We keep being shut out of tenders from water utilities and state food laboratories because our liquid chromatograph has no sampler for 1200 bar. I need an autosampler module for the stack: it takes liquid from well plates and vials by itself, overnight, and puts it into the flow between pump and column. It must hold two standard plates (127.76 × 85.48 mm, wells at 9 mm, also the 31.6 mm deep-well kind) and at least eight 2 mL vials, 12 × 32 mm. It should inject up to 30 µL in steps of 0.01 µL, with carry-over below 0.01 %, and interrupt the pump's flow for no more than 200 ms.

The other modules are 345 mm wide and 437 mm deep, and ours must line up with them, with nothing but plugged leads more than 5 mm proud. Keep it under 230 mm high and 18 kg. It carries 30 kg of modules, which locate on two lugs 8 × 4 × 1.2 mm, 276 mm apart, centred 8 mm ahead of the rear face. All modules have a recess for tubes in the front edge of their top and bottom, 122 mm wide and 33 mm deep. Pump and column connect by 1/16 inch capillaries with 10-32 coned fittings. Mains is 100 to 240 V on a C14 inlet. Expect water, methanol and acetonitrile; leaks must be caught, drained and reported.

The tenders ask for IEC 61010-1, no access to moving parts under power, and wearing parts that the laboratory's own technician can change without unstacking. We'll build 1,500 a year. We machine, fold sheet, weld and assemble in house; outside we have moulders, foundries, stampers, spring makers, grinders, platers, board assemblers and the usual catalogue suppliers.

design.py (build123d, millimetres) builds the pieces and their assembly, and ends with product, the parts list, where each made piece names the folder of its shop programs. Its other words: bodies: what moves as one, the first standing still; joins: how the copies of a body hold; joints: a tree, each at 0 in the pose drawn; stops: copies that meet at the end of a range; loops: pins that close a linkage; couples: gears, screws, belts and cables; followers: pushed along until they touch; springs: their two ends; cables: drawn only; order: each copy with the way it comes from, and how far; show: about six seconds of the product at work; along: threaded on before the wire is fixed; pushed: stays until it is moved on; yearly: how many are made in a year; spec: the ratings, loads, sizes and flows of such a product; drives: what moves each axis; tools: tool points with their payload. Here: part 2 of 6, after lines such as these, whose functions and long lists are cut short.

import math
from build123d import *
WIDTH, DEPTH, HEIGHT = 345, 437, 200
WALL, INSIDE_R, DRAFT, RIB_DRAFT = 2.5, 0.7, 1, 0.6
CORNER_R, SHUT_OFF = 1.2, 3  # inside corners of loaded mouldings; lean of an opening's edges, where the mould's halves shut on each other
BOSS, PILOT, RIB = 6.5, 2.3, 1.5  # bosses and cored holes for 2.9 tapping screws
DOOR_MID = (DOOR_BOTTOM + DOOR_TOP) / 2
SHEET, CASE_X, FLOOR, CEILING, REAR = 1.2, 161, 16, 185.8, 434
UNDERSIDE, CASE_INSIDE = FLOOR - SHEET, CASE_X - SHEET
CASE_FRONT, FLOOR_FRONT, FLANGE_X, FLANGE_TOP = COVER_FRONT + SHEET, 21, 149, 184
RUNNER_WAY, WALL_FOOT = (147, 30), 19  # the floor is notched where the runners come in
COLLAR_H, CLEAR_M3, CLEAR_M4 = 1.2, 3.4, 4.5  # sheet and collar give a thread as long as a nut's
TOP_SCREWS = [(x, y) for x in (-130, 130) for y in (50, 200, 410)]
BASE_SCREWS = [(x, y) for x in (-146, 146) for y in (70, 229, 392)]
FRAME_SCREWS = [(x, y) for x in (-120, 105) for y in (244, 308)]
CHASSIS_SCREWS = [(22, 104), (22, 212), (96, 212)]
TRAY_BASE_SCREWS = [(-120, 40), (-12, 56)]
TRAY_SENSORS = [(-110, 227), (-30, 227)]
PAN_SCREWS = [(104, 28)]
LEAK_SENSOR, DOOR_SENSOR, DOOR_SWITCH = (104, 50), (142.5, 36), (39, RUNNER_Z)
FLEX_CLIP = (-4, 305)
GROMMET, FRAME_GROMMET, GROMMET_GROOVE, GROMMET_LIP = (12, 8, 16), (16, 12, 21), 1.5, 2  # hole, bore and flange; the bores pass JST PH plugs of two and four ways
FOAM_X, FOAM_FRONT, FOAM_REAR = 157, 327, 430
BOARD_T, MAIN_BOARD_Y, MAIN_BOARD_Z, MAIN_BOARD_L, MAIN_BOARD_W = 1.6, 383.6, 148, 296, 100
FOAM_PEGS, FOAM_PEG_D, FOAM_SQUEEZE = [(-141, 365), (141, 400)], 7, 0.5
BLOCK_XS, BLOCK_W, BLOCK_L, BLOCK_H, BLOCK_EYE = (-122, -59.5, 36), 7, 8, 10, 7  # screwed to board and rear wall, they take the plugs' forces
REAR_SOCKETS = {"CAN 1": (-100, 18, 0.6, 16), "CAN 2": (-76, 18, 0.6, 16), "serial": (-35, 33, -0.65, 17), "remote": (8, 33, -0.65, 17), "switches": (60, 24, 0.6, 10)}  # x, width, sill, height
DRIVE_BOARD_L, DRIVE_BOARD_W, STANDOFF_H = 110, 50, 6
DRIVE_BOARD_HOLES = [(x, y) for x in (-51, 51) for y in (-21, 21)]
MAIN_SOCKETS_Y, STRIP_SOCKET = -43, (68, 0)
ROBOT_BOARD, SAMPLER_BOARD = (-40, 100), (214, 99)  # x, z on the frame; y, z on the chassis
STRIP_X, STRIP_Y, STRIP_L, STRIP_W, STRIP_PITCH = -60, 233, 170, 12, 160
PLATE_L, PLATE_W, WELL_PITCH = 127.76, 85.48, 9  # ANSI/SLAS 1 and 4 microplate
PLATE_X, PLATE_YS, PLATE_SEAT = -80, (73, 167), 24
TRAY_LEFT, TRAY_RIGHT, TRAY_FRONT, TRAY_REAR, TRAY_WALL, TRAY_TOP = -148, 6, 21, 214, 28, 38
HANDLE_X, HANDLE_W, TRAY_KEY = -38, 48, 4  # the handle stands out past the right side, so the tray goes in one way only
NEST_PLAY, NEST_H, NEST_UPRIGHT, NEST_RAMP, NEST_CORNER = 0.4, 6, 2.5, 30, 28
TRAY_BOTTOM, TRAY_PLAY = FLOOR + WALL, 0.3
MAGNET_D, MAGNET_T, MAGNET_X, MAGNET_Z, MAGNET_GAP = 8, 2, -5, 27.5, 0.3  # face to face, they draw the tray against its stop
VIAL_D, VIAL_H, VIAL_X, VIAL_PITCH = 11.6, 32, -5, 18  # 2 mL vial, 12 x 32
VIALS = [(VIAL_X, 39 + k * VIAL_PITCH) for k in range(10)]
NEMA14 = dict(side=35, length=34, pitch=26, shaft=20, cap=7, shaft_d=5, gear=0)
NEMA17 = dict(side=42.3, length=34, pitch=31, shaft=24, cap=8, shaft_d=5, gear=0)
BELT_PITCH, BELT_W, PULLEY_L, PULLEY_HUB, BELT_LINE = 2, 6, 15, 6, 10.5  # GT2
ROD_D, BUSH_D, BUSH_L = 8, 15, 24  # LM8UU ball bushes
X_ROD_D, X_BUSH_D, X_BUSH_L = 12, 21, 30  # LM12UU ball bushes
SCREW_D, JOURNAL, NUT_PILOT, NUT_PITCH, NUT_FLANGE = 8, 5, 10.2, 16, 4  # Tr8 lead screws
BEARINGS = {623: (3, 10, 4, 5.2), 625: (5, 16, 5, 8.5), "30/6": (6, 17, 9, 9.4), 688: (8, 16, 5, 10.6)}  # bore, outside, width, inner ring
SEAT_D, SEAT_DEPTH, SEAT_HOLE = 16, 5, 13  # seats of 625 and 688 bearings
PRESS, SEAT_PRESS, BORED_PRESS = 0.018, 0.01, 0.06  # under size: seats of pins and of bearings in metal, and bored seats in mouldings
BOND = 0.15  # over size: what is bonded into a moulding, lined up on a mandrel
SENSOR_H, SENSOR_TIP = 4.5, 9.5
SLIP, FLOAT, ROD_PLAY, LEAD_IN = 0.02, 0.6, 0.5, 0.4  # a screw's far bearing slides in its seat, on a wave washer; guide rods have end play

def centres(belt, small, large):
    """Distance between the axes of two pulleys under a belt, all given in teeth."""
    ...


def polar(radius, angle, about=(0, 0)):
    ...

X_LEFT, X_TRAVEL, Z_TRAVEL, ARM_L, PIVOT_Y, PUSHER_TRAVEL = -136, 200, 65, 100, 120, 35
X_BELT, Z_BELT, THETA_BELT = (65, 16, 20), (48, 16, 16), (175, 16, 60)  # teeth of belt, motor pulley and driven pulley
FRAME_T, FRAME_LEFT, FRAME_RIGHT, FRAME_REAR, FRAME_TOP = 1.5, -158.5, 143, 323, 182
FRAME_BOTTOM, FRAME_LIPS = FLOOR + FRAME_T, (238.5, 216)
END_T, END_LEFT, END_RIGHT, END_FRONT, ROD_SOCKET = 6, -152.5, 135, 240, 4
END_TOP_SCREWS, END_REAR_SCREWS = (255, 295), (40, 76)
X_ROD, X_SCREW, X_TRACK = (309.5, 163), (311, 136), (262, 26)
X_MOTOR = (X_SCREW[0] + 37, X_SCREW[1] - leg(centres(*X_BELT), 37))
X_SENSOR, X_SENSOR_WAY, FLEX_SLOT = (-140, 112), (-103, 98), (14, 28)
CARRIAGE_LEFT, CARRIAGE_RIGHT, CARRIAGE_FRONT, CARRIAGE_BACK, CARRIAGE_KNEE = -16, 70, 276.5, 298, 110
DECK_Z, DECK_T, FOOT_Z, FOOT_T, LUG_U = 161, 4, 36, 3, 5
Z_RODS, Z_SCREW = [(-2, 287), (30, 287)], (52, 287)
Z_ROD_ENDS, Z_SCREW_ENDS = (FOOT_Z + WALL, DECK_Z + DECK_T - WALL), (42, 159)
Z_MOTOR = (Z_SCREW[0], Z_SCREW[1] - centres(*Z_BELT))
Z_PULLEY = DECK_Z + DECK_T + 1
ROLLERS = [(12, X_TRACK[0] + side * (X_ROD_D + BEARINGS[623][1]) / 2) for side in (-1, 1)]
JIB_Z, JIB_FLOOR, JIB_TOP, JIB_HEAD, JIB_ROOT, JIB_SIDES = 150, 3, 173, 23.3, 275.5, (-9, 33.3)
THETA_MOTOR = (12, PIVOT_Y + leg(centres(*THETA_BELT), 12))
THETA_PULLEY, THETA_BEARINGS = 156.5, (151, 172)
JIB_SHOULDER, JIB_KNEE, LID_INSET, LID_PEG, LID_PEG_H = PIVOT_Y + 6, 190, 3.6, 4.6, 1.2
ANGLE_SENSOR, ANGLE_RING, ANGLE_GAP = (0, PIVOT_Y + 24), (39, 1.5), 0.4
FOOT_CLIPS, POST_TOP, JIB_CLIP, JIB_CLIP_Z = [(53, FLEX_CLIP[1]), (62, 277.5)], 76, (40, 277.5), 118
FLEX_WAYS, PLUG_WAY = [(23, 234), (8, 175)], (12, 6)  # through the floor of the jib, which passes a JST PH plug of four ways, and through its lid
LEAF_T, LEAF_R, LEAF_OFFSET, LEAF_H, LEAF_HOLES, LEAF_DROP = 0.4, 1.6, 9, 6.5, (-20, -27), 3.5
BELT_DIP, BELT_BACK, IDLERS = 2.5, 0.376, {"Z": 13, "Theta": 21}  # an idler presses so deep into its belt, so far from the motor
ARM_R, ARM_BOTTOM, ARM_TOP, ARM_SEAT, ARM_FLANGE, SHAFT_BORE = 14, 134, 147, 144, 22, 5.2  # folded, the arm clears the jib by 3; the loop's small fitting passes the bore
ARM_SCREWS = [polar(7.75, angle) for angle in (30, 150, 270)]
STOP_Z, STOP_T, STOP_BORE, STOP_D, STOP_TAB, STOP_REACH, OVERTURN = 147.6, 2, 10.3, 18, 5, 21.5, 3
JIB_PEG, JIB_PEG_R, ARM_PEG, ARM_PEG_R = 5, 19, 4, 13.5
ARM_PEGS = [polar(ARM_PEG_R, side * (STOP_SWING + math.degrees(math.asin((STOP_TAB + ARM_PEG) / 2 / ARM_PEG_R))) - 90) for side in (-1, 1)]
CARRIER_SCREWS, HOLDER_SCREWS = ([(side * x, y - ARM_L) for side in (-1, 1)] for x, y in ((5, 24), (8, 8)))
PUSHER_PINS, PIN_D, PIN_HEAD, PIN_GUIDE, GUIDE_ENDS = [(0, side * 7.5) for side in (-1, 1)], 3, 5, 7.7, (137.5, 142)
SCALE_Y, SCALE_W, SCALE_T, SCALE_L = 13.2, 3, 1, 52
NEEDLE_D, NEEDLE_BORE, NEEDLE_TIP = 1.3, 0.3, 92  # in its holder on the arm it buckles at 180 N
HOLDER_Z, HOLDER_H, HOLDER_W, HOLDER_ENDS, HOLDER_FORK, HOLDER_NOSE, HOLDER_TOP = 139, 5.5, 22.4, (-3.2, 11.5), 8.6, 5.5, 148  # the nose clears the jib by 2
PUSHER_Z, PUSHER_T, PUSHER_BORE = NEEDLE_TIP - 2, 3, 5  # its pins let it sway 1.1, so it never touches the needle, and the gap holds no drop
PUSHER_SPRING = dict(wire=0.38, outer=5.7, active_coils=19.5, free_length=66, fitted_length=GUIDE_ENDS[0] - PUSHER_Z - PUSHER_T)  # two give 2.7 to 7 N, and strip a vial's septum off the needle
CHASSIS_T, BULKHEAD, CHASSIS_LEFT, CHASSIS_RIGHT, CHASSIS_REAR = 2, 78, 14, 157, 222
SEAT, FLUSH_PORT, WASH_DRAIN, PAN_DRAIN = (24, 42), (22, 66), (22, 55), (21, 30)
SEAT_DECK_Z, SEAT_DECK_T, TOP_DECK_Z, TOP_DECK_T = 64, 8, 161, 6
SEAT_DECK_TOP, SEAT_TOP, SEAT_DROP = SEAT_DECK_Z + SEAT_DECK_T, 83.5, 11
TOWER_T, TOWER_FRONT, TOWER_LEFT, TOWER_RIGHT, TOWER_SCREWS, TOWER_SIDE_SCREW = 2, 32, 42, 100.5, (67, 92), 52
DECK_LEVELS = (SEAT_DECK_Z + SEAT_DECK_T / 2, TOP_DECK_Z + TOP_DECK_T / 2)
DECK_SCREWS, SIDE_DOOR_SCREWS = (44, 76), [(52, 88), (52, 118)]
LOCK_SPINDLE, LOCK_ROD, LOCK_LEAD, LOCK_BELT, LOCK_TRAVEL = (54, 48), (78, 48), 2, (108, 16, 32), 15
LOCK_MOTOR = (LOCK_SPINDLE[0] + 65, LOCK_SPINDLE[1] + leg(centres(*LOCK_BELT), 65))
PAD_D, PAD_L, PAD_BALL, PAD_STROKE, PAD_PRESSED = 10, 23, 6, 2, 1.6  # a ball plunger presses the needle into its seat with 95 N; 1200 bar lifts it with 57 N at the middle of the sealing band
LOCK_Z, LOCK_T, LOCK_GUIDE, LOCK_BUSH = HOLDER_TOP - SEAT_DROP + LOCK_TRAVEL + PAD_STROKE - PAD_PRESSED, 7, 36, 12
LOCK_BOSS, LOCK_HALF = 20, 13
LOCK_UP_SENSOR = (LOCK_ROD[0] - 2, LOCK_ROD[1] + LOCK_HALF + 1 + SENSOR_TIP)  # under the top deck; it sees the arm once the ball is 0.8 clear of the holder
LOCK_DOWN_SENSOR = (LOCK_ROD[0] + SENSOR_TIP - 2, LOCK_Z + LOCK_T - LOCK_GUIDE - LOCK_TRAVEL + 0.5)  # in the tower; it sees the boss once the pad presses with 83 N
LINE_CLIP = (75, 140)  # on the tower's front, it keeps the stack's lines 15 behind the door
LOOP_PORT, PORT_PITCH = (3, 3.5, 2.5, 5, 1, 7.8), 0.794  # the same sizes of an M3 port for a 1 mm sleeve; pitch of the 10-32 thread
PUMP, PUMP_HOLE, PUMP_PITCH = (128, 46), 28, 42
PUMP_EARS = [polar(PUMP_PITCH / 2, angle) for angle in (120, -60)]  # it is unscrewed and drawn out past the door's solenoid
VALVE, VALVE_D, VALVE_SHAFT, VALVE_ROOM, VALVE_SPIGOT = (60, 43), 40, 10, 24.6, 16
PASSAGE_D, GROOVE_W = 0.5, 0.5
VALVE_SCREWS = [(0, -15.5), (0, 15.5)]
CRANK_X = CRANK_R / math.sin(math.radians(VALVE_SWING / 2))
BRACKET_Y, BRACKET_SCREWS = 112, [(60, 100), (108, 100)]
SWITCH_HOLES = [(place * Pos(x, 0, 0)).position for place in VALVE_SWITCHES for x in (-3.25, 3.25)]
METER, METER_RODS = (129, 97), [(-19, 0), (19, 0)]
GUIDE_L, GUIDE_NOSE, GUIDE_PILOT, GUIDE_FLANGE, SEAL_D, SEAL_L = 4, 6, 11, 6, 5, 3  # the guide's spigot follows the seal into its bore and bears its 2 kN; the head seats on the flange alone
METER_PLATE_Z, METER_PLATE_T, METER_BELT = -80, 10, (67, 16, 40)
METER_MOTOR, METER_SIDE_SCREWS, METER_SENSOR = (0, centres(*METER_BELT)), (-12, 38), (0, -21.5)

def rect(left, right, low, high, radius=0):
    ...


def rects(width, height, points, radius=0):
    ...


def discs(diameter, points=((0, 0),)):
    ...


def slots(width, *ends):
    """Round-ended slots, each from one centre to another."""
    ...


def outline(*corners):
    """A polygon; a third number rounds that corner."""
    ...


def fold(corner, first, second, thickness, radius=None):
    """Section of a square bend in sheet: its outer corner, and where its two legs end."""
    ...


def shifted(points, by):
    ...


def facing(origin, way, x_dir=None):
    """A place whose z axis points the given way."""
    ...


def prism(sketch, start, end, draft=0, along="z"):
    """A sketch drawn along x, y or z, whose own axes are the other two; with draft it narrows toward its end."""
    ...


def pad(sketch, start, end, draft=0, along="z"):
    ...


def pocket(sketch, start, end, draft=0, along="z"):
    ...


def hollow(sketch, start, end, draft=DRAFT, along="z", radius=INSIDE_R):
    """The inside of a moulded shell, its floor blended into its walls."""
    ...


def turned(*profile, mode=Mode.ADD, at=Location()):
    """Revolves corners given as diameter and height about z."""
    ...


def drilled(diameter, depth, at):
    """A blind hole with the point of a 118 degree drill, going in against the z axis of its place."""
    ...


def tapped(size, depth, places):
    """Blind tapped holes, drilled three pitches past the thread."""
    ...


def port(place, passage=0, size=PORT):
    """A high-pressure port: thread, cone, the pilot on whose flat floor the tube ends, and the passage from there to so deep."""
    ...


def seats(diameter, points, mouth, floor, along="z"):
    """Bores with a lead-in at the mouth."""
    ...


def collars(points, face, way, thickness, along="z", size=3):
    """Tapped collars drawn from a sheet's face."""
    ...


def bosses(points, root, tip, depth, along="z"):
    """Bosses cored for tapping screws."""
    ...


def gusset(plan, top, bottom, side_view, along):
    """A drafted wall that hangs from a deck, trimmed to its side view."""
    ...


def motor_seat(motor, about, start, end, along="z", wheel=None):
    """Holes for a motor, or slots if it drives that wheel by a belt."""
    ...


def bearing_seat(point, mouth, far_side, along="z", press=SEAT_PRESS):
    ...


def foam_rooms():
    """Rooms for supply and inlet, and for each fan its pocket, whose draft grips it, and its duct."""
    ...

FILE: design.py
def make_lower_foam():
    top = MAIN_BOARD_Z
    with BuildPart() as foam:
        pad(outline((-FOAM_X, FOAM_FRONT, 4), (-112, FOAM_FRONT, 4), (-112, 347, 4), (32, 347, 4), (32, FOAM_FRONT, 4), (84, FOAM_FRONT, 4), (84, 374, 4), (FOAM_X, 374, 4), (FOAM_X, FOAM_REAR, 4), (-FOAM_X, FOAM_REAR, 4)), FLOOR, top, RIB_DRAFT)
        pad(rects(12, 10, [(6 - CASE_INSIDE - 0.3, 365), (CASE_INSIDE + 0.3 - 6, 415)]), FLOOR, top, RIB_DRAFT)  # ribs that wedge it between the walls
        add(foam_rooms(), mode=Mode.SUBTRACT)
        pocket(rect(-136, 136, FOAM_FRONT - 10, 349) + rect(-136, 136, 406, DEPTH + 10), top, top - 4, DRAFT)  # room for the sockets' pins
        pocket(rect(12, 36, FOAM_FRONT - 10, 400), top, top - 4, DRAFT)  # way of the 24 V wires
        pocket(rect(14, 34, 386, 398), top, top - 10, DRAFT)
        pocket(rect(20, 95, FOAM_FRONT - 10, 345), top, 66, RIB_DRAFT)  # way of the X motor's leads
        pocket(discs(FOAM_PEG_D + 0.2, FOAM_PEGS), top, top - 7, DRAFT)
    return foam.part


def board_room():
    return prism(rect(-134, 134, FOAM_FRONT, DEPTH), MAIN_BOARD_Z + BOARD_T, CEILING - 10, SHUT_OFF)


def make_upper_foam():
    bottom = MAIN_BOARD_Z + BOARD_T
    with BuildPart() as foam:
        pad(rect(-FOAM_X, FOAM_X, FOAM_FRONT + 25, FOAM_REAR - 5, 4), bottom, CEILING + FOAM_SQUEEZE, DRAFT)
        add(board_room(), mode=Mode.SUBTRACT)
        pad(discs(FOAM_PEG_D, FOAM_PEGS), bottom, bottom - 7, DRAFT)
        pocket(rects(12, 12, [(x, y) for x, y in TOP_SCREWS if y > FOAM_FRONT], 3), CEILING + FOAM_SQUEEZE, CEILING - 4, DRAFT)
    return foam.part


def board(length, width, holes, diameter):
    with BuildPart() as bare:
        pad(rects(length, width, [(0, 0)]), 0, BOARD_T)
        pocket(discs(diameter, holes), 0, BOARD_T)
    return bare.part


MAIN_BOARD_HOLES = shifted(FOAM_PEGS, (0, -MAIN_BOARD_Y))
STRIP_HOLES = [(-STRIP_PITCH / 2, 0), (STRIP_PITCH / 2, 0)]
BLOCK_HOLES = [(x, REAR - BLOCK_L / 2 - MAIN_BOARD_Y) for x in BLOCK_XS]
SOCKET_PEGS = [(REAR_SOCKETS[name][0] + side * x, y) for names, x, y in ((("CAN 1", "CAN 2"), 5.7, 42.2), (("serial", "remote"), 12.5, MAIN_BOARD_W / 2 - 4.94)) for name in names for side in (-1, 1)]


def make_main_board():
    with BuildPart() as main:
        add(board(MAIN_BOARD_L, MAIN_BOARD_W, MAIN_BOARD_HOLES, FOAM_PEG_D))
        pocket(discs(3.2, SOCKET_PEGS + BLOCK_HOLES), 0, BOARD_T)
    return main.part


def make_drive_board():
    return board(DRIVE_BOARD_L, DRIVE_BOARD_W, DRIVE_BOARD_HOLES, 3.2)


def make_light_strip():
    return board(STRIP_L, STRIP_W, STRIP_HOLES, 3.2)


# ---- Tray and drip pan
def magnet_holder(face, way, root):
    """A block behind a face, with a notch into which a magnet is bonded from above."""
    top, back = MAGNET_Z + MAGNET_D / 2 + 1, face + way * (MAGNET_T + MAGNET_GAP / 2 + 0.1)
    pad(rect(MAGNET_X - 6.5, MAGNET_X + 6.5, face, face + way * 4.5), root, top, RIB_DRAFT)
    pocket(rect(MAGNET_X - MAGNET_D / 2 - 0.15, MAGNET_X + MAGNET_D / 2 + 0.15, face - way, back), top, MAGNET_Z - MAGNET_D / 2, RIB_DRAFT)


def make_tray_base():
    left, right, front = TRAY_LEFT - TRAY_PLAY, TRAY_RIGHT + TRAY_PLAY, RUNNER_WAY[1] + 1
    with BuildPart() as base:
        pad(rect(left - 5, right + 4, FLOOR_FRONT + 1, 233, 3), FLOOR, TRAY_BOTTOM)
        for edge, side in ((left, -1), (right, 1)):  # rails with a lead-in at the front and a stop at the rear
            out = edge + side * WALL
            pad(outline((edge + side, front), (out, front), (out, TRAY_REAR + WALL), (edge - side * 12, TRAY_REAR + WALL), (edge - side * 12, TRAY_REAR), (edge, TRAY_REAR), (edge, front + 9)), TRAY_BOTTOM, TRAY_BOTTOM + 10, RIB_DRAFT)
        magnet_holder(TRAY_REAR, 1, TRAY_BOTTOM)
        fillet([edge for root in base.faces().filter_by_position(Axis.Z, TRAY_BOTTOM - 0.01, TRAY_BOTTOM + 0.01)[0].inner_wires() for edge in root.edges()], CORNER_R)
        pocket(rect(-WIDTH, -RUNNER_WAY[0], 0, RUNNER_WAY[1]), FLOOR, TRAY_BOTTOM + CORNER_R)
        pocket(rects(100, 56, [(PLATE_X + 8, y + 8) for y in PLATE_YS], 8), FLOOR, TRAY_BOTTOM)
        pocket(discs(CLEAR_M3, TRAY_BASE_SCREWS + TRAY_SENSORS), FLOOR, TRAY_BOTTOM)
        pocket(discs(5.7, [point for point in BASE_SCREWS if point[0] < 0]), TRAY_BOTTOM + 10, FLOOR, RIB_DRAFT)
    return base.part


def make_tray():
    under, middle = PLATE_SEAT - WALL, (TRAY_LEFT + TRAY_RIGHT) / 2
    length, width, nest_top = PLATE_L + 2 * NEST_PLAY, PLATE_W + 2 * NEST_PLAY, PLATE_SEAT + NEST_H
    ramp = (NEST_H - NEST_UPRIGHT) * math.tan(math.radians(NEST_RAMP))
    with BuildPart() as tray:
        pad(rect(TRAY_LEFT, TRAY_RIGHT, TRAY_FRONT, TRAY_REAR, 3), under, TRAY_WALL, RIB_DRAFT)
        pocket(rect(TRAY_LEFT + 2.2, TRAY_RIGHT - 2.2, TRAY_FRONT + WALL - 0.2, TRAY_REAR - 2.2, 1.5), TRAY_WALL, PLATE_SEAT, RIB_DRAFT)
        pad(rect(HANDLE_X - HANDLE_W / 2, TRAY_RIGHT + TRAY_KEY, TRAY_FRONT, TRAY_FRONT + WALL), under, TRAY_TOP, RIB_DRAFT)
        pad(rects(WALL, TRAY_REAR - TRAY_FRONT - 8, [(x, (TRAY_FRONT + TRAY_REAR) / 2) for x in (TRAY_LEFT + 6, middle, TRAY_RIGHT - 4)]), under, TRAY_BOTTOM)  # runners
        for y in PLATE_YS:  # nests for two microplates: four corners, with ramps that lead the plate in
            corners = [(PLATE_X + a * (length + 6 - NEST_CORNER) / 2, y + b * (width + 6 - NEST_CORNER) / 2) for a in (-1, 1) for b in (-1, 1)]
            pad(rects(NEST_CORNER, NEST_CORNER, corners[:2] + shifted(corners[2:], (1.2, 0))), PLATE_SEAT, nest_top, RIB_DRAFT)  # the right ones run into the vials' sleeves
            pocket(rects(length, width, [(PLATE_X, y)]), nest_top, PLATE_SEAT)
            pocket(rects(length + 2 * ramp, width + 2 * ramp, [(PLATE_X, y)]), nest_top, PLATE_SEAT + NEST_UPRIGHT, NEST_RAMP)
            pocket(rects(100, 60, [(PLATE_X, y)], 8) - rects(10, 70, [(middle, y)]), under, PLATE_SEAT)
        pad(discs(VIAL_D + 3.6, VIALS), PLATE_SEAT, TRAY_TOP, RIB_DRAFT)
        pocket(discs(VIAL_D + 0.7, VIALS), TRAY_TOP, PLATE_SEAT, RIB_DRAFT)
        magnet_holder(TRAY_REAR, -1, under)
        add(tray_arch(), mode=Mode.SUBTRACT)
    return tray.part


def tray_arch():
    """The finger hold in the tray's front."""
    with BuildPart() as arch:
        pad(rect(HANDLE_X - HANDLE_W, HANDLE_X + HANDLE_W, TRAY_FRONT - 1.5, TRAY_FRONT + WALL + 1), TRAY_BOTTOM, TRAY_TOP, SHUT_OFF)
        add(prism(discs(HANDLE_W, [(HANDLE_X, TRAY_TOP - 5 - HANDLE_W / 2)]), 0, TRAY_REAR, along="y"), mode=Mode.INTERSECT)
    return arch.part


SPIGOT_D, SPIGOT_FOOT, WASTE_Z = 6, 9, 5.5
WASTE_INLETS, PAN_NOTCH = [(14, 17), (28, 17)], (35, 20.5)  # the wash hose and the valve's waste tube come down in front of the pan, 4.6 behind the door


def pan_drain():
    return prism(discs(3.6, [PAN_DRAIN]), FLOOR + 2, SPIGOT_FOOT, DRAFT)


def pan_plan(inset=0):
    left, right, front, rear, (x, y) = 12 + inset, 136 - inset, 15 + inset, BULKHEAD - 1 - inset, shifted([PAN_NOTCH], (inset, inset))[0]
    return outline((left, y, 4 - inset), (x, y, 2 + inset), (x, front, 3 - inset), (right, front, 6 - inset), (right, rear, 6 - inset), (left, rear, 6 - inset))


def make_drip_pan():
    floor, rim, points = FLOOR + 2, FLOOR + 6, PAN_SCREWS + [LEAK_SENSOR]
    with BuildPart() as pan:
        pad(pan_plan(), rim, FLOOR, 2)
        hollow(pan_plan(2), rim, floor, 2)
        pad(discs(7, points), floor, floor + 1.5, 2)  # the screws stand clear of the wet floor
        pocket(discs(CLEAR_M3, points), FLOOR, rim)
        pad(discs(12, [PAN_DRAIN]) - discs(9, [PAN_DRAIN]), floor, floor + 1)  # a weir: the funnel drains inside it, a leak outside first wets the sensor
        pad(discs(SPIGOT_D + 0.15, [PAN_DRAIN]), FLOOR, SPIGOT_FOOT, RIB_DRAFT)  # pressed into the waste manifold
        add(pan_drain(), mode=Mode.SUBTRACT)
    return pan.part


# ---- Robot
END_XS = (END_LEFT - END_T / 2, END_RIGHT + END_T / 2)
FRAME_TOP_HOLES = [(x, y) for x in END_XS for y in END_TOP_SCREWS]
FRAME_REAR_HOLES = [(x, z) for x in END_XS for z in END_REAR_SCREWS]
STRIP_SCREWS = shifted(STRIP_HOLES, (STRIP_X, STRIP_Y))
ROBOT_STANDOFFS = shifted(DRIVE_BOARD_HOLES, ROBOT_BOARD)
CLINCH_HOLE, EAR = 4.2, 22
ROOF_CLIP, STRIP_WAY = (128, FRAME_LIPS[1] + 5), (STRIP_X + STRIP_SOCKET[0], FRAME_LIPS[1] + 5)


def flex_slot(grow=0):
    return slots(10 + grow, ((-10, 0), (10, 0)))


def make_robot_frame():
    back, roof = FRAME_REAR + FRAME_T, FRAME_TOP + FRAME_T
    with BuildPart() as frame:
        pad(fold((back, FLOOR), FRAME_LIPS[0], DOOR_MID, FRAME_T), FRAME_LEFT, FRAME_RIGHT, along="x")
        pad(fold((back, roof), FRAME_LIPS[1], DOOR_MID, FRAME_T), FRAME_LEFT, FRAME_RIGHT, along="x")
        for sketch in (
            rect(END_RIGHT - 1, FRAME_RIGHT, X_MOTOR[1] - EAR - 1, X_MOTOR[1] + EAR + 1),
            discs(3.2, FRAME_REAR_HOLES),
            discs(CLINCH_HOLE, ROBOT_STANDOFFS),
            Pos(*FLEX_SLOT) * flex_slot(),
            slots(3, *[((x, z), (x, z + 17)) for x in range(92, 129, 6) for z in (26, 50)]),  # to the exhaust fan
            discs(FRAME_GROMMET[0], [X_SENSOR_WAY]),
        ):
            pocket(sketch, FRAME_REAR, back, along="y")
        collars([X_SENSOR], back, 1, FRAME_T, "y")
        collars(FRAME_SCREWS, FRAME_BOTTOM, 1, FRAME_T)
        collars([FLEX_CLIP], FLOOR, -1, FRAME_T)
        collars(STRIP_SCREWS + [ROOF_CLIP], roof, 1, FRAME_T)
        pocket(discs(3.2, FRAME_TOP_HOLES), FRAME_TOP, roof)
        pocket(rect(-70, 10, 258, 282) + rects(10, 10, [STRIP_WAY]), FRAME_TOP, roof)  # the notch takes the strip's lead clear of the loop
    return frame.part


def end_outline(with_ear):
    low, high = X_MOTOR[1] - EAR, X_MOTOR[1] + EAR
    ear = [(FRAME_REAR, low), (X_MOTOR[0] + EAR, low, 4), (X_MOTOR[0] + EAR, high, 4), (FRAME_REAR, high)] if with_ear else []
    return outline((END_FRONT, FRAME_BOTTOM, 2), (FRAME_REAR, FRAME_BOTTOM, 3), *ear, (FRAME_REAR, FRAME_TOP, 3), (END_FRONT, FRAME_TOP, 2))


def end_screws(x):
    return [facing((x, y, FRAME_TOP), (0, 0, 1)) for y in END_TOP_SCREWS] + [facing((x, FRAME_REAR, z), (0, 1, 0)) for z in END_REAR_SCREWS]


def end_plate(face, side):
    outside = face + side * END_T
    with BuildPart() as plate:
        pad(end_outline(side > 0), face, outside, along="x")
        seats(X_ROD_D, [X_ROD, X_TRACK], face, face + side * ROD_SOCKET, "x")
        bearing_seat(X_SCREW, face, outside, "x", SEAT_PRESS if side > 0 else -SLIP)
        tapped(3, 7, end_screws(face + side * END_T / 2))
        if side > 0:
            motor_seat(NEMA17, X_MOTOR, face, outside, "x", X_SCREW)
    return plate.part


def make_left_end_plate():
    return end_plate(END_LEFT, -1)


def make_right_end_plate():
    return end_plate(END_RIGHT, 1)


def pitch_radius(teeth):
    return teeth * BELT_PITCH / (2 * math.pi)


def idler(teeth, along):
    """Centre of an idler and slope of the run that it presses, with the motor at the origin and the other pulley on +x."""
    small, large = pitch_radius(teeth[1]), pitch_radius(teeth[2])
    lean = math.degrees(math.asin((large - small) / centres(*teeth)))
    return polar(small + BELT_BACK - BELT_DIP + BEARINGS[623][1] / 2, lean + 90, polar(along, lean)), lean


def leaf_place(motor, wheel, teeth, along, z):
    point, lean = idler(teeth, along)
    run = math.degrees(math.atan2(wheel[1] - motor[1], wheel[0] - motor[0]))
    return Pos(*motor, z + BELT_LINE - LEAF_DROP) * Rot(0, 0, run) * Pos(*point, 0) * Rot(0, 0, lean + 180)


Z_LEAF = leaf_place(Z_MOTOR, Z_SCREW, Z_BELT, IDLERS["Z"], Z_PULLEY)
THETA_LEAF = leaf_place(THETA_MOTOR, (0, PIVOT_Y), THETA_BELT, IDLERS["Theta"], THETA_PULLEY)
LEAF_SCREWS = [(x, -BELT_DIP) for x in LEAF_HOLES]


def leaf_screws(place):
    return [tuple((place * Pos(*hole, 0)).position)[:2] for hole in LEAF_SCREWS]


def make_tensioner():
    """A leaf spring on edge, with a tab for its idler at the origin and a foot for two screws."""
    with BuildPart() as leaf:
        pad(rect(LEAF_HOLES[1] - 3.5, 3.5, -LEAF_H, -LEAF_R - LEAF_T - 0.6), -LEAF_OFFSET, LEAF_T - LEAF_OFFSET, along="y")
        for start, end, y in ((-3.5, 3.5, 0), (LEAF_HOLES[1] - 3.5, LEAF_HOLES[0] + 3.5, -BELT_DIP)):
            pad(fold((-LEAF_OFFSET, 0), y + 3.3, -LEAF_H, LEAF_T, LEAF_R), start, end, along="x")
        pocket(discs(3.1, [(0, 0), *LEAF_SCREWS]), 0, -LEAF_T)
    return leaf.part


def x_boss(start, end):
    """The tube round an X bush, with draft on its ends."""
    with BuildPart() as tube:
        for rise in (-15, 15):
            pad(rect(start, end, X_ROD[0] - 15, X_ROD[0] + 15), X_ROD[1], X_ROD[1] + rise, DRAFT)
        add(prism(discs(X_BUSH_D + 4.6, [X_ROD]), start, end, along="x"), mode=Mode.INTERSECT)
    return tube.part


def nut_seat(start):
    """A flat for the X nut's flange, with its pilot and screw holes."""
    y, z = X_SCREW
    with BuildPart() as room:
        pad(rect(CARRIAGE_BACK + 4.5, y + 9, z - 13, z + 12), start, LUG_U, along="x")
        pad(discs(NUT_PILOT + 0.2, [X_SCREW]) + discs(CLEAR_M3, [(y, z + side * NUT_PITCH / 2) for side in (-1, 1)]), LUG_U, LUG_U + 5, along="x")
    return room.part


def bush_seat(end, way, beyond=0):
    with BuildPart() as room:
        pad(discs(X_BUSH_D + BOND, [X_ROD]), end - way * beyond, end + way * X_BUSH_L, along="x")
        pad(discs(X_ROD_D + 2, [X_ROD]), end, end + way * (X_BUSH_L + 2), along="x")
    return room.part


def make_carriage():
    top, foot, left, right = DECK_Z + DECK_T, FOOT_Z + FOOT_T, CARRIAGE_LEFT, CARRIAGE_RIGHT
    ear, back, nut = Z_MOTOR[0] - 18, CARRIAGE_BACK + 4, X_SCREW[1]
    with BuildPart() as carriage:
        pad(outline((left, CARRIAGE_FRONT, 2), (ear, CARRIAGE_FRONT), (ear, Z_MOTOR[1] - 18, 4), (right, Z_MOTOR[1] - 18, 4), (right, back + 0.5), (left, back + 0.5)), DECK_Z, top)
        walls = outline((left, CARRIAGE_FRONT + 2), (left + 3.6, CARRIAGE_FRONT + 2), (left + 3.6, CARRIAGE_BACK, CORNER_R + 0.5), (right - 4, CARRIAGE_BACK, CORNER_R + 0.5), (right - 4, CARRIAGE_FRONT), (right, CARRIAGE_FRONT), (right, back), (left, back))
        add(gusset(walls, DECK_Z, foot, outline((left - 1, foot), (40, foot), (right - 8, CARRIAGE_KNEE), (right + 1, CARRIAGE_KNEE), (right + 1, top), (left - 1, top)), "y"))
        roots = carriage.edges().filter_by_position(Axis.Z, DECK_Z - 0.01, DECK_Z + 0.01).filter_by_position(Axis.Y, CARRIAGE_FRONT + 3, CARRIAGE_BACK + 1)
        fillet(roots.filter_by_position(Axis.X, left + 1, right - 1), CORNER_R)
        add([x_boss(left, left + X_BUSH_L + 1.6), x_boss(right - X_BUSH_L - 1.6, right)])
        pad(rect(LUG_U - 0.6, LUG_U + 4.2, CARRIAGE_BACK + 2, X_SCREW[0] + 8), X_ROD[1] - 5, nut - 12, RIB_DRAFT)
        add([nut_seat(left), bush_seat(left, 1), bush_seat(right, -1)], mode=Mode.SUBTRACT)
        pad(discs(13, Z_RODS), DECK_Z, DECK_Z - 3)
        pad(discs(SEAT_D + 5, [Z_SCREW]), DECK_Z, Z_SCREW_ENDS[1])
        pocket(discs(ROD_D + 0.1, Z_RODS), DECK_Z - 3, Z_ROD_ENDS[1])
        pocket(discs(CLEAR_M4, Z_RODS), DECK_Z, top)
        bearing_seat(Z_SCREW, Z_SCREW_ENDS[1], top, press=-BOND)
        motor_seat(NEMA14, Z_MOTOR, DECK_Z, top, wheel=Z_SCREW)
        bosses(leaf_screws(Z_LEAF), top, Z_LEAF.position.Z - LEAF_T, 7)
    return carriage.part


def make_carriage_foot():
    top, u = FOOT_Z + FOOT_T, ROLLERS[0][0]
    with BuildPart() as foot:
        pad(outline((CARRIAGE_LEFT, 275, 3), (u - 12, 275, 3), (u - 8, 243, 5), (u + 8, 243, 5), (u + 12, 275, 3), (Z_SCREW[0] + 13, 275, 6), (Z_SCREW[0] + 13, 303, 6), (CARRIAGE_LEFT, 303, 3)), FOOT_Z, top)
        pad(discs(13, Z_RODS) + discs(SEAT_D + 4.5, [Z_SCREW]), top, Z_SCREW_ENDS[0])
        pad(rects(2, 40, [(u + side * 6, 272) for side in (-1, 1)]), top, Z_SCREW_ENDS[0])
        pad(slots(8.5, *[((x, y), (x - 1, 290)) for x, y in FOOT_CLIPS]), FOOT_Z, top)
        pad(discs(BOSS, FOOT_CLIPS[:1]), top, Z_SCREW_ENDS[0])
        pocket(discs(PILOT, FOOT_CLIPS[:1]), Z_SCREW_ENDS[0], FOOT_Z, RIB_DRAFT)
        bosses(FOOT_CLIPS[1:], top, POST_TOP, 7)
        seats(ROD_D, Z_RODS, Z_SCREW_ENDS[0], Z_ROD_ENDS[0])
        pocket(discs(CLEAR_M4, Z_RODS) + discs(3.1, ROLLERS[:1]), FOOT_Z, top)
        pocket(slots(3.1, ((u, ROLLERS[1][1] - 0.5), (u, ROLLERS[1][1] + 0.5))), FOOT_Z, top)  # this roller is set against the track
        bearing_seat(Z_SCREW, Z_SCREW_ENDS[0], FOOT_Z, press=-SLIP)
    return foot.part

def jib_plan(inset=0):
    head, (left, right) = JIB_HEAD, JIB_SIDES
    with BuildSketch() as plan:
        add(outline((left, JIB_ROOT), (-head, JIB_SHOULDER), (-head, PIVOT_Y - 10), (-10, PIVOT_Y - head), (10, PIVOT_Y - head), (head, PIVOT_Y - 10), (head, JIB_SHOULDER), (right, JIB_KNEE), (right, JIB_ROOT)))
        if inset:
            offset(amount=-inset, kind=Kind.INTERSECTION)
        fillet(plan.vertices(), 4 - inset)
    return plan.sketch


Z_NUT_SCREWS = [(Z_SCREW[0] + side * NUT_PITCH / 2, Z_SCREW[1]) for side in (-1, 1)]
Z_BUSH_TOP, Z_BUSH_SEAT, Z_BUSH_STOP = JIB_Z + 7.5, BUSH_D + 0.05, 1.5
Z_BUSH_BOTTOM = Z_BUSH_TOP - 2 * BUSH_L
Z_BUSHES = [(*rod, z) for z in (Z_BUSH_TOP - BUSH_L, Z_BUSH_BOTTOM) for rod in Z_RODS]  # a pair on each rod takes the needle's moment


def jib_side(y):
    """Where the jib's left and right walls stand at a place along it."""
    left = -JIB_HEAD + (JIB_SIDES[0] + JIB_HEAD) * (y - JIB_SHOULDER) / (JIB_ROOT - JIB_SHOULDER)
    return left, min(JIB_SIDES[1], JIB_HEAD + (JIB_SIDES[1] - JIB_HEAD) * (y - JIB_SHOULDER) / (JIB_KNEE - JIB_SHOULDER))


# The lid is pegged and screwed all round, and so closes the jib to a box that resists twist
LID_EARS = [polar(24.5, angle, (0, PIVOT_Y)) for angle in (225, 315)]
LID_SCREWS = LID_EARS + [(x + side * LID_INSET, y) for y in (158, 196, 256) for x, side in zip(jib_side(y), (1, -1))]
ANGLE_SENSOR_Z = THETA_PULLEY + PULLEY_HUB - ANGLE_RING[1] - ANGLE_GAP - SENSOR_H


def make_jib():
    floor, (left, right), tube = JIB_Z + JIB_FLOOR, JIB_SIDES, BUSH_D + 5
    tail = outline((left, 265), (right, 265), (right, 275), (Z_SCREW[0] + 12.5, 275, 5), (Z_SCREW[0] + 12.5, 297.3, 5), (left - 3.2, 297.3, 8), (left - 3.2, 278))
    margin = rect(left - 6, right + 6, 236, 300) - tail - jib_plan()  # the blends run out over the floor's edge
    with BuildPart() as jib:
        pad(jib_plan(), floor, JIB_TOP, RIB_DRAFT)
        hollow(jib_plan(2.3), JIB_TOP, floor, RIB_DRAFT, radius=CORNER_R)
        pad(jib_plan(), JIB_Z, floor)
        pad(tail + margin, JIB_Z, floor)
        pad(discs(tube, Z_RODS), floor, Z_BUSH_TOP)
        for rod, (start, end), deep in zip(Z_RODS, ((left - 0.3, left + 2.5), (right - 2.8, right)), (18, 28)):
            pad(discs(tube, [rod]), JIB_Z, Z_BUSH_BOTTOM - Z_BUSH_STOP, RIB_DRAFT)
            add(gusset(rect(start, end, 238, rod[1] - 5), JIB_Z, JIB_Z - deep, outline((238, JIB_Z), (238, JIB_Z - 2), (274, JIB_Z - deep), (rod[1], JIB_Z - deep), (rod[1], JIB_Z)), "x"))
        pad(rect(Z_RODS[0][0] + 8, Z_RODS[1][0] - 8, Z_RODS[0][1] - 1.3, Z_RODS[0][1] + 1.3), JIB_Z, Z_BUSH_TOP - BUSH_L, RIB_DRAFT)
        underside = jib.faces().filter_by(Plane.XY).filter_by_position(Axis.Z, JIB_Z - 0.01, JIB_Z + 0.01).sort_by(SortBy.AREA)[-1]
        fillet(underside.inner_wires().edges(), INSIDE_R)  # the theta motor leaves room for no more
        pocket(margin, JIB_Z - INSIDE_R, floor)
        pad(discs(BOSS, [JIB_CLIP]), JIB_Z, floor)
        pad(slots(3.5, (JIB_CLIP, Z_RODS[1])), JIB_Z, JIB_CLIP_Z, RIB_DRAFT)
        bosses([JIB_CLIP], JIB_Z, JIB_CLIP_Z, 7)
        seats(Z_BUSH_SEAT, Z_RODS, Z_BUSH_TOP, Z_BUSH_BOTTOM)  # each pair stands on a shoulder
        pocket(discs(ROD_D + 2, Z_RODS), Z_BUSH_TOP, Z_BUSH_BOTTOM - Z_BUSH_STOP)
        pocket(discs(NUT_PILOT + 0.2, [Z_SCREW]) + discs(3.2, Z_NUT_SCREWS), JIB_Z, floor)
        pad(discs(SEAT_D + 5, [(0, PIVOT_Y)]), floor, THETA_BEARINGS[0] + SEAT_DEPTH)
        bearing_seat((0, PIVOT_Y), THETA_BEARINGS[0] + SEAT_DEPTH, JIB_Z, press=BORED_PRESS)
        motor_seat(NEMA14, THETA_MOTOR, JIB_Z, floor, wheel=(0, PIVOT_Y))
        pad(discs(BOSS, LID_EARS), JIB_Z, floor)
        pad(discs(BOSS, LID_SCREWS), floor, JIB_TOP, RIB_DRAFT)
        pad(discs(LID_PEG, LID_SCREWS), JIB_TOP, JIB_TOP + LID_PEG_H)
        pocket(discs(PILOT, LID_SCREWS), JIB_TOP + LID_PEG_H, floor, RIB_DRAFT)
        pad(discs(BOSS, [ANGLE_SENSOR]), floor, ANGLE_SENSOR_Z)
        pocket(discs(PILOT, [ANGLE_SENSOR]), ANGLE_SENSOR_Z, JIB_Z, RIB_DRAFT)
        pocket(rects(*PLUG_WAY, FLEX_WAYS[:1], 1), JIB_Z, floor)
        pad(discs(JIB_PEG, [(0, PIVOT_Y + JIB_PEG_R)]), JIB_Z, STOP_Z)
        bosses(leaf_screws(THETA_LEAF), floor, THETA_LEAF.position.Z - LEAF_T, 8)
        pocket(rects(8, 10, [(0, PIVOT_Y - JIB_HEAD)]), JIB_TOP, THETA_PULLEY, DRAFT)  # reaches the wheel's set screw
    return jib.part


def make_jib_lid():
    top, seat = JIB_TOP + WALL, THETA_BEARINGS[1]
    with BuildPart() as lid:
        pad(jib_plan(0.2) + discs(BOSS + 1, LID_EARS), JIB_TOP, top)
        pad(discs(SEAT_D + 5, [(0, PIVOT_Y)]), top, seat + 7, DRAFT)
        pad(discs(SEAT_D + 4, [(0, PIVOT_Y)]), JIB_TOP, seat)
        pocket(discs(LID_PEG + 0.2, LID_EARS) + discs(LID_PEG + 0.4, LID_SCREWS[2:]), JIB_TOP, JIB_TOP + LID_PEG_H + 0.1)  # the pegs beside the bearing locate it
        seats(SEAT_D, [(0, PIVOT_Y)], seat, seat + SEAT_DEPTH + FLOAT)
        pocket(discs(SEAT_HOLE, [(0, PIVOT_Y)]) + discs(3.1, LID_SCREWS), JIB_TOP, seat + 7)
        pocket(discs(17, [THETA_MOTOR]) + slots(5, ((5, 226), (6, 236)), ((19, 224), (20, 234))) + rects(8, 3, FLEX_WAYS[1:], 1), JIB_TOP, top)
    return lid.part


SHAFT_TOP = THETA_BEARINGS[1] + SEAT_DEPTH
THETA_SHAFT = [(7, ARM_SEAT - WALL), (8, ARM_SEAT - 2), (8, ARM_SEAT), (ARM_FLANGE, ARM_SEAT), (ARM_FLANGE, STOP_Z), (10, STOP_Z), (10, THETA_BEARINGS[0]), (8, THETA_BEARINGS[0]), (8, SHAFT_TOP - 0.5), (7, SHAFT_TOP)]
SHAFT_FLAT, SHAFT_CLOCK = (3.5, THETA_PULLEY, THETA_PULLEY + PULLEY_HUB), 60


def make_theta_shaft():
    with BuildPart() as shaft:
        turned((SHAFT_BORE, ARM_SEAT - WALL), *THETA_SHAFT, (SHAFT_BORE, SHAFT_TOP))
        pocket(discs(3, ARM_SCREWS), ARM_SEAT, STOP_Z)
        pocket(Rot(0, 0, SHAFT_CLOCK) * rect(-5, 5, -5, -SHAFT_FLAT[0]), *SHAFT_FLAT[1:])
    return shaft.part


def flange_recess():
    return prism(discs(ARM_FLANGE + 0.6), ARM_TOP, ARM_SEAT, DRAFT)


def make_stop_ring():
    with BuildPart() as stop:
        pad(discs(STOP_D) + rect(-STOP_TAB / 2, STOP_TAB / 2, 0, -STOP_REACH, 1), 0, STOP_T)
        pocket(discs(STOP_BORE), 0, STOP_T)
    return stop.part


def holder_window():
    """The needle holder goes in from above, its fitting in the notch at the side; the pusher's scale and rear pin rise here too."""
    half, front, rear = HOLDER_W / 2 + 0.9, HOLDER_ENDS[0] - 0.8, SCALE_Y + 1.4
    plan = outline((-half, front, 1), (ARM_R + 1, front), (ARM_R + 1, 3.3), (half, 3.3), (half, rear, 1), (-half, rear, 1))
    return prism(Pos(0, -ARM_L) * plan, ARM_TOP, HOLDER_Z, SHUT_OFF)


INSERT_HOLE = 4


def scale_section(play=0):
    return rects(SCALE_W + 2 * play, SCALE_T + 2 * play, [(0, SCALE_Y)])


def make_arm():
    """It points along -y from the theta axis."""
    inner, under = ARM_R - WALL, ARM_TOP - WALL
    with BuildPart() as arm:
        pad(slots(2 * ARM_R, ((0, 0), (0, -ARM_L))), ARM_BOTTOM, ARM_TOP, DRAFT)
        fillet(arm.faces().sort_by(Axis.Z)[-1].edges(), 1)
        hollow(slots(2 * inner, ((0, 0), (0, -ARM_L))), ARM_BOTTOM, under, radius=CORNER_R)
        pad(slots(2 * inner + 0.2, ((0, 0), (0, -2.5))), under, ARM_SEAT - WALL)
        add(flange_recess(), mode=Mode.SUBTRACT)
        pocket(discs(8.05) + discs(3.2, ARM_SCREWS), ARM_SEAT, ARM_BOTTOM)
        pad(rects(2 * inner + 1, RIB, [(0, y) for y in (-30, -52)]), under, under - 4, RIB_DRAFT)
        pad(discs(7.5, CARRIER_SCREWS), under, ARM_BOTTOM, RIB_DRAFT)  # with threaded inserts, as the carrier comes off to be cleaned
        pocket(discs(INSERT_HOLE, CARRIER_SCREWS), ARM_BOTTOM, under, RIB_DRAFT)
        pad(rects(8.6, 8, [(math.copysign(8.6, x), y) for x, y in HOLDER_SCREWS], 2), HOLDER_Z, ARM_BOTTOM, RIB_DRAFT)  # the needle holder is screwed down on these blocks
        pocket(discs(INSERT_HOLE, HOLDER_SCREWS), HOLDER_Z, ARM_BOTTOM, RIB_DRAFT)
        add(holder_window(), mode=Mode.SUBTRACT)
        pocket(slots(PIN_HEAD + 1, shifted(PUSHER_PINS, (0, -ARM_L))), under - CORNER_R, ARM_TOP)
        pad(discs(ARM_PEG, ARM_PEGS), ARM_TOP, STOP_Z + STOP_T - 0.2)
    return arm.part


def make_needle_carrier():
    bottom, screws = ARM_BOTTOM - WALL, shifted(CARRIER_SCREWS, (0, ARM_L))
    with BuildPart() as carrier:
        pad(outline((-ARM_R, screws[0][1] + 5, 3), (-ARM_R, -ARM_R, ARM_R - 0.5), (ARM_R, -ARM_R, ARM_R - 0.5), (ARM_R, screws[0][1] + 5, 3)), bottom, ARM_BOTTOM)
        pad(discs(PIN_GUIDE, PUSHER_PINS), ARM_BOTTOM, GUIDE_ENDS[1], RIB_DRAFT)
        pocket(discs(PIN_D + 0.1, PUSHER_PINS) + discs(3) + discs(3.1, screws) + scale_section(0.3), bottom, GUIDE_ENDS[1])
        pocket(discs(PUSHER_SPRING["outer"] + 0.4, PUSHER_PINS), bottom, GUIDE_ENDS[0], RIB_DRAFT)
    return carrier.part


HOLDER_PORT, HOLDER_HOLES = facing((HOLDER_W / 2, 0, HOLDER_Z + HOLDER_H / 2), (1, 0, 0)), shifted(HOLDER_SCREWS, (0, ARM_L))
NEEDLE_SOCKET, SOCKET_L = facing((0, 0, HOLDER_Z), (0, 0, -1)), 1.8


def holder_outline():
    """A fork round the pusher's rear guide, with a screw in each leg."""
    half, fork, (front, rear) = HOLDER_W / 2, HOLDER_FORK / 2, HOLDER_ENDS
    root = PUSHER_PINS[1][1] - fork
    return outline((-half, front, 1), (half, front, 1), (half, rear, 1), (fork, rear, 1), (fork, root, 4), (-fork, root, 4), (-fork, rear, 1), (-half, rear, 1))


def make_needle_holder():
    with BuildPart() as holder:
        pad(holder_outline(), HOLDER_Z, HOLDER_Z + HOLDER_H)
        pad(discs(HOLDER_NOSE), HOLDER_Z + HOLDER_H, HOLDER_TOP)
        pocket(discs(3.2, HOLDER_HOLES), HOLDER_Z, HOLDER_TOP)
        port(HOLDER_PORT, HOLDER_W / 2, LOOP_PORT)
        drilled(NEEDLE_D, SOCKET_L, NEEDLE_SOCKET)
        drilled(PASSAGE_D, HOLDER_H / 2, NEEDLE_SOCKET)
    return holder.part


SEAT_ANGLE, NEEDLE_END, NEEDLE_BAND = 60, 0.6, 0.95  # the point has the seat's angle over a band that bears the lock's force with 165 MPa
SEAT_SLOPE = 2 * math.tan(math.radians(SEAT_ANGLE / 2))
NEEDLE_L, NEEDLE_POINT = HOLDER_Z + SOCKET_L - NEEDLE_TIP, [(NEEDLE_END, 0), (NEEDLE_BAND, (NEEDLE_BAND - NEEDLE_END) / SEAT_SLOPE), (NEEDLE_D, 2.3)]


def make_needle():
    with BuildPart() as needle:
        turned((NEEDLE_BORE, 0), *NEEDLE_POINT, (NEEDLE_D, NEEDLE_L), (NEEDLE_BORE, NEEDLE_L))
    return needle.part


PUSHER_STOP = ARM_BOTTOM - WALL - PUSHER_TRAVEL - PUSHER_Z
RIVET_D, RIVET_H, RIVET_SEAT = 4, 0.7, 0.9


def make_pusher():
    with BuildPart() as pusher:
        pad(slots(7.5, PUSHER_PINS) + discs(11) + rect(-3.2, 3.2, 0, SCALE_Y + 2.3, 1), PUSHER_T, 0)
        pad(discs(PUSHER_BORE + 3), PUSHER_T, PUSHER_STOP, DRAFT)  # meets the carrier before the springs go solid, 2 past the longest stroke of its work
        pocket(discs(PIN_D - 0.095, PUSHER_PINS) + scale_section(-0.03), 0, PUSHER_STOP)
        pocket(discs(PUSHER_BORE), 0, PUSHER_STOP, RIB_DRAFT)
        pocket(discs(RIVET_D + 0.4, PUSHER_PINS), 0, RIVET_SEAT)
    return pusher.part


PIN_L, PIN_HEAD_H = GUIDE_ENDS[1] - PUSHER_Z, 1


def make_pusher_pin(riveted=True):
    """Its lower end is riveted over under the pusher."""
    across = RIVET_D if riveted else PIN_D
    with BuildPart() as pin:
        pad(discs(across), RIVET_SEAT, RIVET_SEAT - RIVET_H * (RIVET_D / across) ** 2)
        pad(discs(PIN_D), RIVET_SEAT, PIN_L)
        pad(discs(PIN_HEAD), PIN_L, PIN_L + PIN_HEAD_H)
    return pin.part


def ring(bore, outside, length):
    with BuildPart() as tube:
        turned((bore, 0), (outside, 0), (outside, length), (bore, length))
    return tube.part


def coil(spring):
    return ring(spring["outer"] - 2 * spring["wire"], spring["outer"], spring["fitted_length"])


def make_pusher_spring():
    return coil(PUSHER_SPRING)


# ---- Sampling unit
PUMP_SCREWS = shifted(PUMP_EARS, PUMP)
SAMPLER_STANDOFFS = [(SAMPLER_BOARD[0] + y, SAMPLER_BOARD[1] + z) for z, y in DRIVE_BOARD_HOLES]
METER_PLATE_Y = BULKHEAD - METER_PLATE_Z + METER_PLATE_T / 2
METER_PLATE_SCREWS = [(METER_PLATE_Y, METER[1] + z) for z in METER_SIDE_SCREWS]
SWITCH_TAPS = [facing((VALVE[0] + hole.X, BULKHEAD, VALVE[1] + hole.Y), (0, -1, 0)) for hole in SWITCH_HOLES]


def make_sampler_chassis():
    t, low, right = CHASSIS_T, FLOOR + 3 * CHASSIS_T, CHASSIS_RIGHT - 3 * CHASSIS_T
    with BuildPart() as chassis:
        pad(rect(CHASSIS_LEFT, right, BULKHEAD + 2 * t, CHASSIS_REAR), FLOOR, FLOOR + t)
        pad(fold((BULKHEAD, FLOOR), BULKHEAD + 10, low + 2, t), CHASSIS_LEFT, right, along="x")
        pad(outline((CHASSIS_LEFT, low), (right, low), (right, 36), (right + 5, 40), (right + 5, 118, 4), (103, 118, 4), (103, SEAT_DECK_TOP + 1), (CHASSIS_LEFT, SEAT_DECK_TOP + 1, 3)), BULKHEAD, BULKHEAD + t, along="y")
        pad(fold((CHASSIS_RIGHT, FLOOR), right - 4, low + 2, t), 152, CHASSIS_REAR, along="y")
        pad(outline((152, low), (CHASSIS_REAR, low), (CHASSIS_REAR, 28), (240, 40), (240, 156, 4), (152, 156, 4)), CHASSIS_RIGHT - t, CHASSIS_RIGHT, along="x")
        pocket(discs(CLEAR_M3, CHASSIS_SCREWS) + discs(CLINCH_HOLE, BRACKET_SCREWS), FLOOR, FLOOR + t)
        for sketch in (
            discs(VALVE_SPIGOT + 0.2, [VALVE]) + discs(CLEAR_M3, shifted(VALVE_SCREWS, VALVE) + [(x, DECK_LEVELS[0]) for x in DECK_SCREWS]),
            discs(2, [(VALVE[0] + hole.X, VALVE[1] + hole.Y) for hole in SWITCH_HOLES]),
            discs(PUMP_HOLE, [PUMP]) + discs(CLINCH_HOLE, PUMP_SCREWS),
            discs(GUIDE_PILOT + 0.3, [METER]) + discs(CLEAR_M4, shifted(METER_RODS, METER)),
        ):
            pocket(sketch, BULKHEAD, BULKHEAD + t, along="y")
        pocket(discs(CLINCH_HOLE, SAMPLER_STANDOFFS) + discs(CLEAR_M3, METER_PLATE_SCREWS), CHASSIS_RIGHT - t, CHASSIS_RIGHT, along="x")
    return chassis.part


def make_valve_bracket():
    about, foot = (VALVE[0] + CRANK_X, VALVE[1]), FLOOR + CHASSIS_T
    with BuildPart() as bracket:
        pad(fold((BRACKET_Y, foot), BRACKET_Y - 18, VALVE[1] + 22, CHASSIS_T), about[0] - 29, about[0] + 29, along="x")
        motor_seat(NEMA17, about, BRACKET_Y - CHASSIS_T, BRACKET_Y, "y")
        pocket(discs(CLEAR_M3, BRACKET_SCREWS), foot, foot + CHASSIS_T)
    return bracket.part


def tower_screws(z, out=0):
    return [facing((x, TOWER_FRONT - out, z), (0, -1, 0)) for x in TOWER_SCREWS] + [facing((TOWER_RIGHT + out, TOWER_SIDE_SCREW, z), (1, 0, 0))]


SEAT_DECK_TAPS = tower_screws(DECK_LEVELS[0]) + [facing((x, BULKHEAD, DECK_LEVELS[0]), (0, 1, 0)) for x in DECK_SCREWS]
SEAT_SHANK, WELL_OUTSIDE, DRAIN_D, DECK_SOCKET = 8, 8, 5, 4
SEAT_SCREW = facing((SEAT[0], TOWER_FRONT, DECK_LEVELS[0]), (0, -1, 0))


def seat_deck_outline():
    return outline((12, TOWER_FRONT, 5), (TOWER_RIGHT, TOWER_FRONT, 3), (TOWER_RIGHT, BULKHEAD, 2), (12, BULKHEAD, 2))


def make_seat_deck():
    with BuildPart() as deck:
        pad(seat_deck_outline(), SEAT_DECK_Z, SEAT_DECK_TOP)
        pocket(discs(SEAT_SHANK, [SEAT]) + discs(WELL_OUTSIDE, [FLUSH_PORT]) + discs(DRAIN_D + 1, [WASH_DRAIN]), SEAT_DECK_Z, SEAT_DECK_TOP)
        pocket(discs(3, [(SEAT[0], DECK_LEVELS[0])]), TOWER_FRONT, SEAT[1], along="y")
        seats(ROD_D, [LOCK_ROD], SEAT_DECK_TOP, SEAT_DECK_TOP - DECK_SOCKET)
        bearing_seat(LOCK_SPINDLE, SEAT_DECK_TOP, SEAT_DECK_Z, press=-SLIP)
        tapped(3, 6, SEAT_DECK_TAPS)
    return deck.part


def top_deck_outline():
    x, y = LOCK_MOTOR
    return outline((TOWER_LEFT, TOWER_FRONT, 3), (TOWER_RIGHT, TOWER_FRONT, 3), (TOWER_RIGHT, 68, 4), (x + 19, y - 19, 4), (x + 19, y + 19, 4), (x - 19, y + 19, 4), (x - 26, y - 6, 8), (58, 62, 8), (TOWER_LEFT, 62, 4))


def make_top_deck():
    top = TOP_DECK_Z + TOP_DECK_T
    with BuildPart() as deck:
        pad(top_deck_outline(), TOP_DECK_Z, top)
        seats(ROD_D, [LOCK_ROD], TOP_DECK_Z, TOP_DECK_Z + DECK_SOCKET)
        bearing_seat(LOCK_SPINDLE, TOP_DECK_Z, top)
        motor_seat(NEMA14, LOCK_MOTOR, TOP_DECK_Z, top, wheel=LOCK_SPINDLE)
        pocket(discs(3, [LOCK_UP_SENSOR]), TOP_DECK_Z, top)
        tapped(3, 6, tower_screws(DECK_LEVELS[1]))
    return deck.part


TOWER_NUTS = SIDE_DOOR_SCREWS + [LINE_CLIP]


def make_tower():
    front, side = TOWER_FRONT - TOWER_T, TOWER_RIGHT + TOWER_T
    with BuildPart() as tower:
        pad(fold((side, front), TOWER_LEFT + 2, 62, TOWER_T), SEAT_DECK_Z - 0.5, TOP_DECK_Z + TOP_DECK_T + 1.5)
        pocket(discs(CLEAR_M3, [(x, z) for x in TOWER_SCREWS for z in DECK_LEVELS]) + discs(CLINCH_HOLE, TOWER_NUTS + [LOCK_DOWN_SENSOR]), front, TOWER_FRONT, along="y")
        pocket(discs(CLEAR_M3, [(TOWER_SIDE_SCREW, z) for z in DECK_LEVELS]), TOWER_RIGHT, side, along="x")
    return tower.part


SIDE_DOOR_Y = 24


def make_side_door():
    """The clear guard in front of the needle seat."""
    back = SIDE_DOOR_Y + WALL
    with BuildPart() as door:
        pad(rect(16, 62, 76, 130, 4), SIDE_DOOR_Y, back, along="y")
        pad(discs(7, SIDE_DOOR_SCREWS), back, TOWER_FRONT - TOWER_T, DRAFT, "y")
        pocket(discs(CLEAR_M3, SIDE_DOOR_SCREWS), SIDE_DOOR_Y, TOWER_FRONT, along="y")
        pad(rect(19, 21, 88, 118), SIDE_DOOR_Y, SIDE_DOOR_Y - 2.5, 2, "y")  # finger rib
    return door.part


LOCK_NUT_SCREWS = [(LOCK_SPINDLE[0], LOCK_SPINDLE[1] + side * NUT_PITCH / 2) for side in (-1, 1)]


def lock_outline():
    (x, y), (rod, _) = LOCK_SPINDLE, LOCK_ROD
    return outline((SEAT[0] - 8, y - LOCK_HALF, 7), (rod + 11, y - LOCK_HALF, 8), (rod + 11, y + LOCK_HALF, 8), (x - 8, y + LOCK_HALF, 10), (SEAT[0] - 8, SEAT[1] + 8, 7))


def make_lock_arm():
    top = LOCK_Z + LOCK_T
    with BuildPart() as arm:
        pad(lock_outline(), LOCK_Z, top)
        pad(discs(LOCK_BOSS, [LOCK_ROD]), LOCK_Z, top - LOCK_GUIDE)
        for end in (top, top - LOCK_GUIDE):
            seats(LOCK_BUSH - PRESS, [LOCK_ROD], end, top - LOCK_GUIDE / 2)
        pocket(discs(NUT_PILOT + 0.3, [LOCK_SPINDLE]) + discs(CLEAR_M3, LOCK_NUT_SCREWS) + discs(PAD_D, [SEAT]), top, top - LOCK_GUIDE)
        pocket(rect(LOCK_SPINDLE[0] - 4, LOCK_SPINDLE[0] + 4, LOCK_SPINDLE[1] - 15, LOCK_SPINDLE[1] + 15), top, top - 2)  # for the nut's screw heads
    return arm.part


# The seat lifts out of the deck once its set screw is loose. Its insert is pressed wholly into steel, which keeps the wall of its bore in compression at 1200 bar.
# The cap, tightened to 1.5 N m, presses the insert's nose on the pocket's floor with 500 N, 140 MPa; its steel cone leads the needle in
INSERT_D, INSERT_L, INSERT_PRESS, NOSE_D, NOSE_H, NOSE_GAP = 4.4, 4, 0.02, 2.2, 0.6, 0.1
CAP_D, CAP_FLATS, CAP_FLAT_H, CAP_L, CAP_T, CAP_THREAD, CAP_PITCH, CAP_RUNOUT, CAP_HOLE = 13, 11, 4, 6, 1.5, 8, 0.75, 1.2, 1.7  # its flats stand above the cup's rim
SEAT_BOTTOM, SEAT_BODY, CUP_FLOOR = SEAT_DECK_Z - 3.5, 10, SEAT_DECK_TOP + 1.5
CAP_Z, CAP_FLOOR = SEAT_TOP - CAP_L, SEAT_TOP - CAP_T
INSERT_Z, COLLAR_TOP, SEAT_END, SEAT_THREAD = CAP_FLOOR - INSERT_L, CAP_Z - CAP_RUNOUT, CAP_FLOOR - 0.2, (CAP_Z, CAP_FLOOR - CAP_RUNOUT)
SEAT_RING, SEAT_RING_Z, SLEEVE_BORE, SLEEVE_D, SLEEVE_TOP = (7.5, 1.5), SEAT_DECK_TOP + 2, SEAT_BODY + 0.2, 12.5, COLLAR_TOP - 0.3  # an O-ring, squeezed 19 %, seals the collar in a sleeve of the cup
SEAT_GROOVES = [(7.8, SEAT_RING_Z - 1, SEAT_RING_Z + 1), (6.8, COLLAR_TOP, CAP_Z)]  # for the O-ring, and behind the thread
SEAT_FLATS, SEAT_FLAT_H, SCREW_FLAT_H = 7, 3.5, 5  # two for a spanner under the deck, and one for the set screw
SEAT_FOOT = [(SEAT_SHANK - 1, SEAT_BOTTOM), (SEAT_SHANK - 0.03, SEAT_BOTTOM + 0.8), (SEAT_SHANK - 0.03, SEAT_DECK_TOP), (SEAT_BODY, SEAT_DECK_TOP)]
SEAT_HEAD = [(7, SEAT_END), (7, SEAT_THREAD[1]), (CAP_THREAD, SEAT_THREAD[1] - 0.5), (CAP_THREAD, COLLAR_TOP), (SEAT_BODY, COLLAR_TOP)]
SEAT_POCKET = [(INSERT_D, SEAT_END), (INSERT_D, INSERT_Z + NOSE_H), (NOSE_D, INSERT_Z + NOSE_H), (NOSE_D, INSERT_Z)]
SEAT_PORT, SEAT_PASSAGE = facing((0, 0, SEAT_BOTTOM), (0, 0, -1)), INSERT_Z - SEAT_BOTTOM
SEAT_CONE, CAP_CONE = NEEDLE_END + (CAP_FLOOR - NEEDLE_TIP + SEAT_DROP) * SEAT_SLOPE, CAP_HOLE + (CAP_T - 0.2) * SEAT_SLOPE
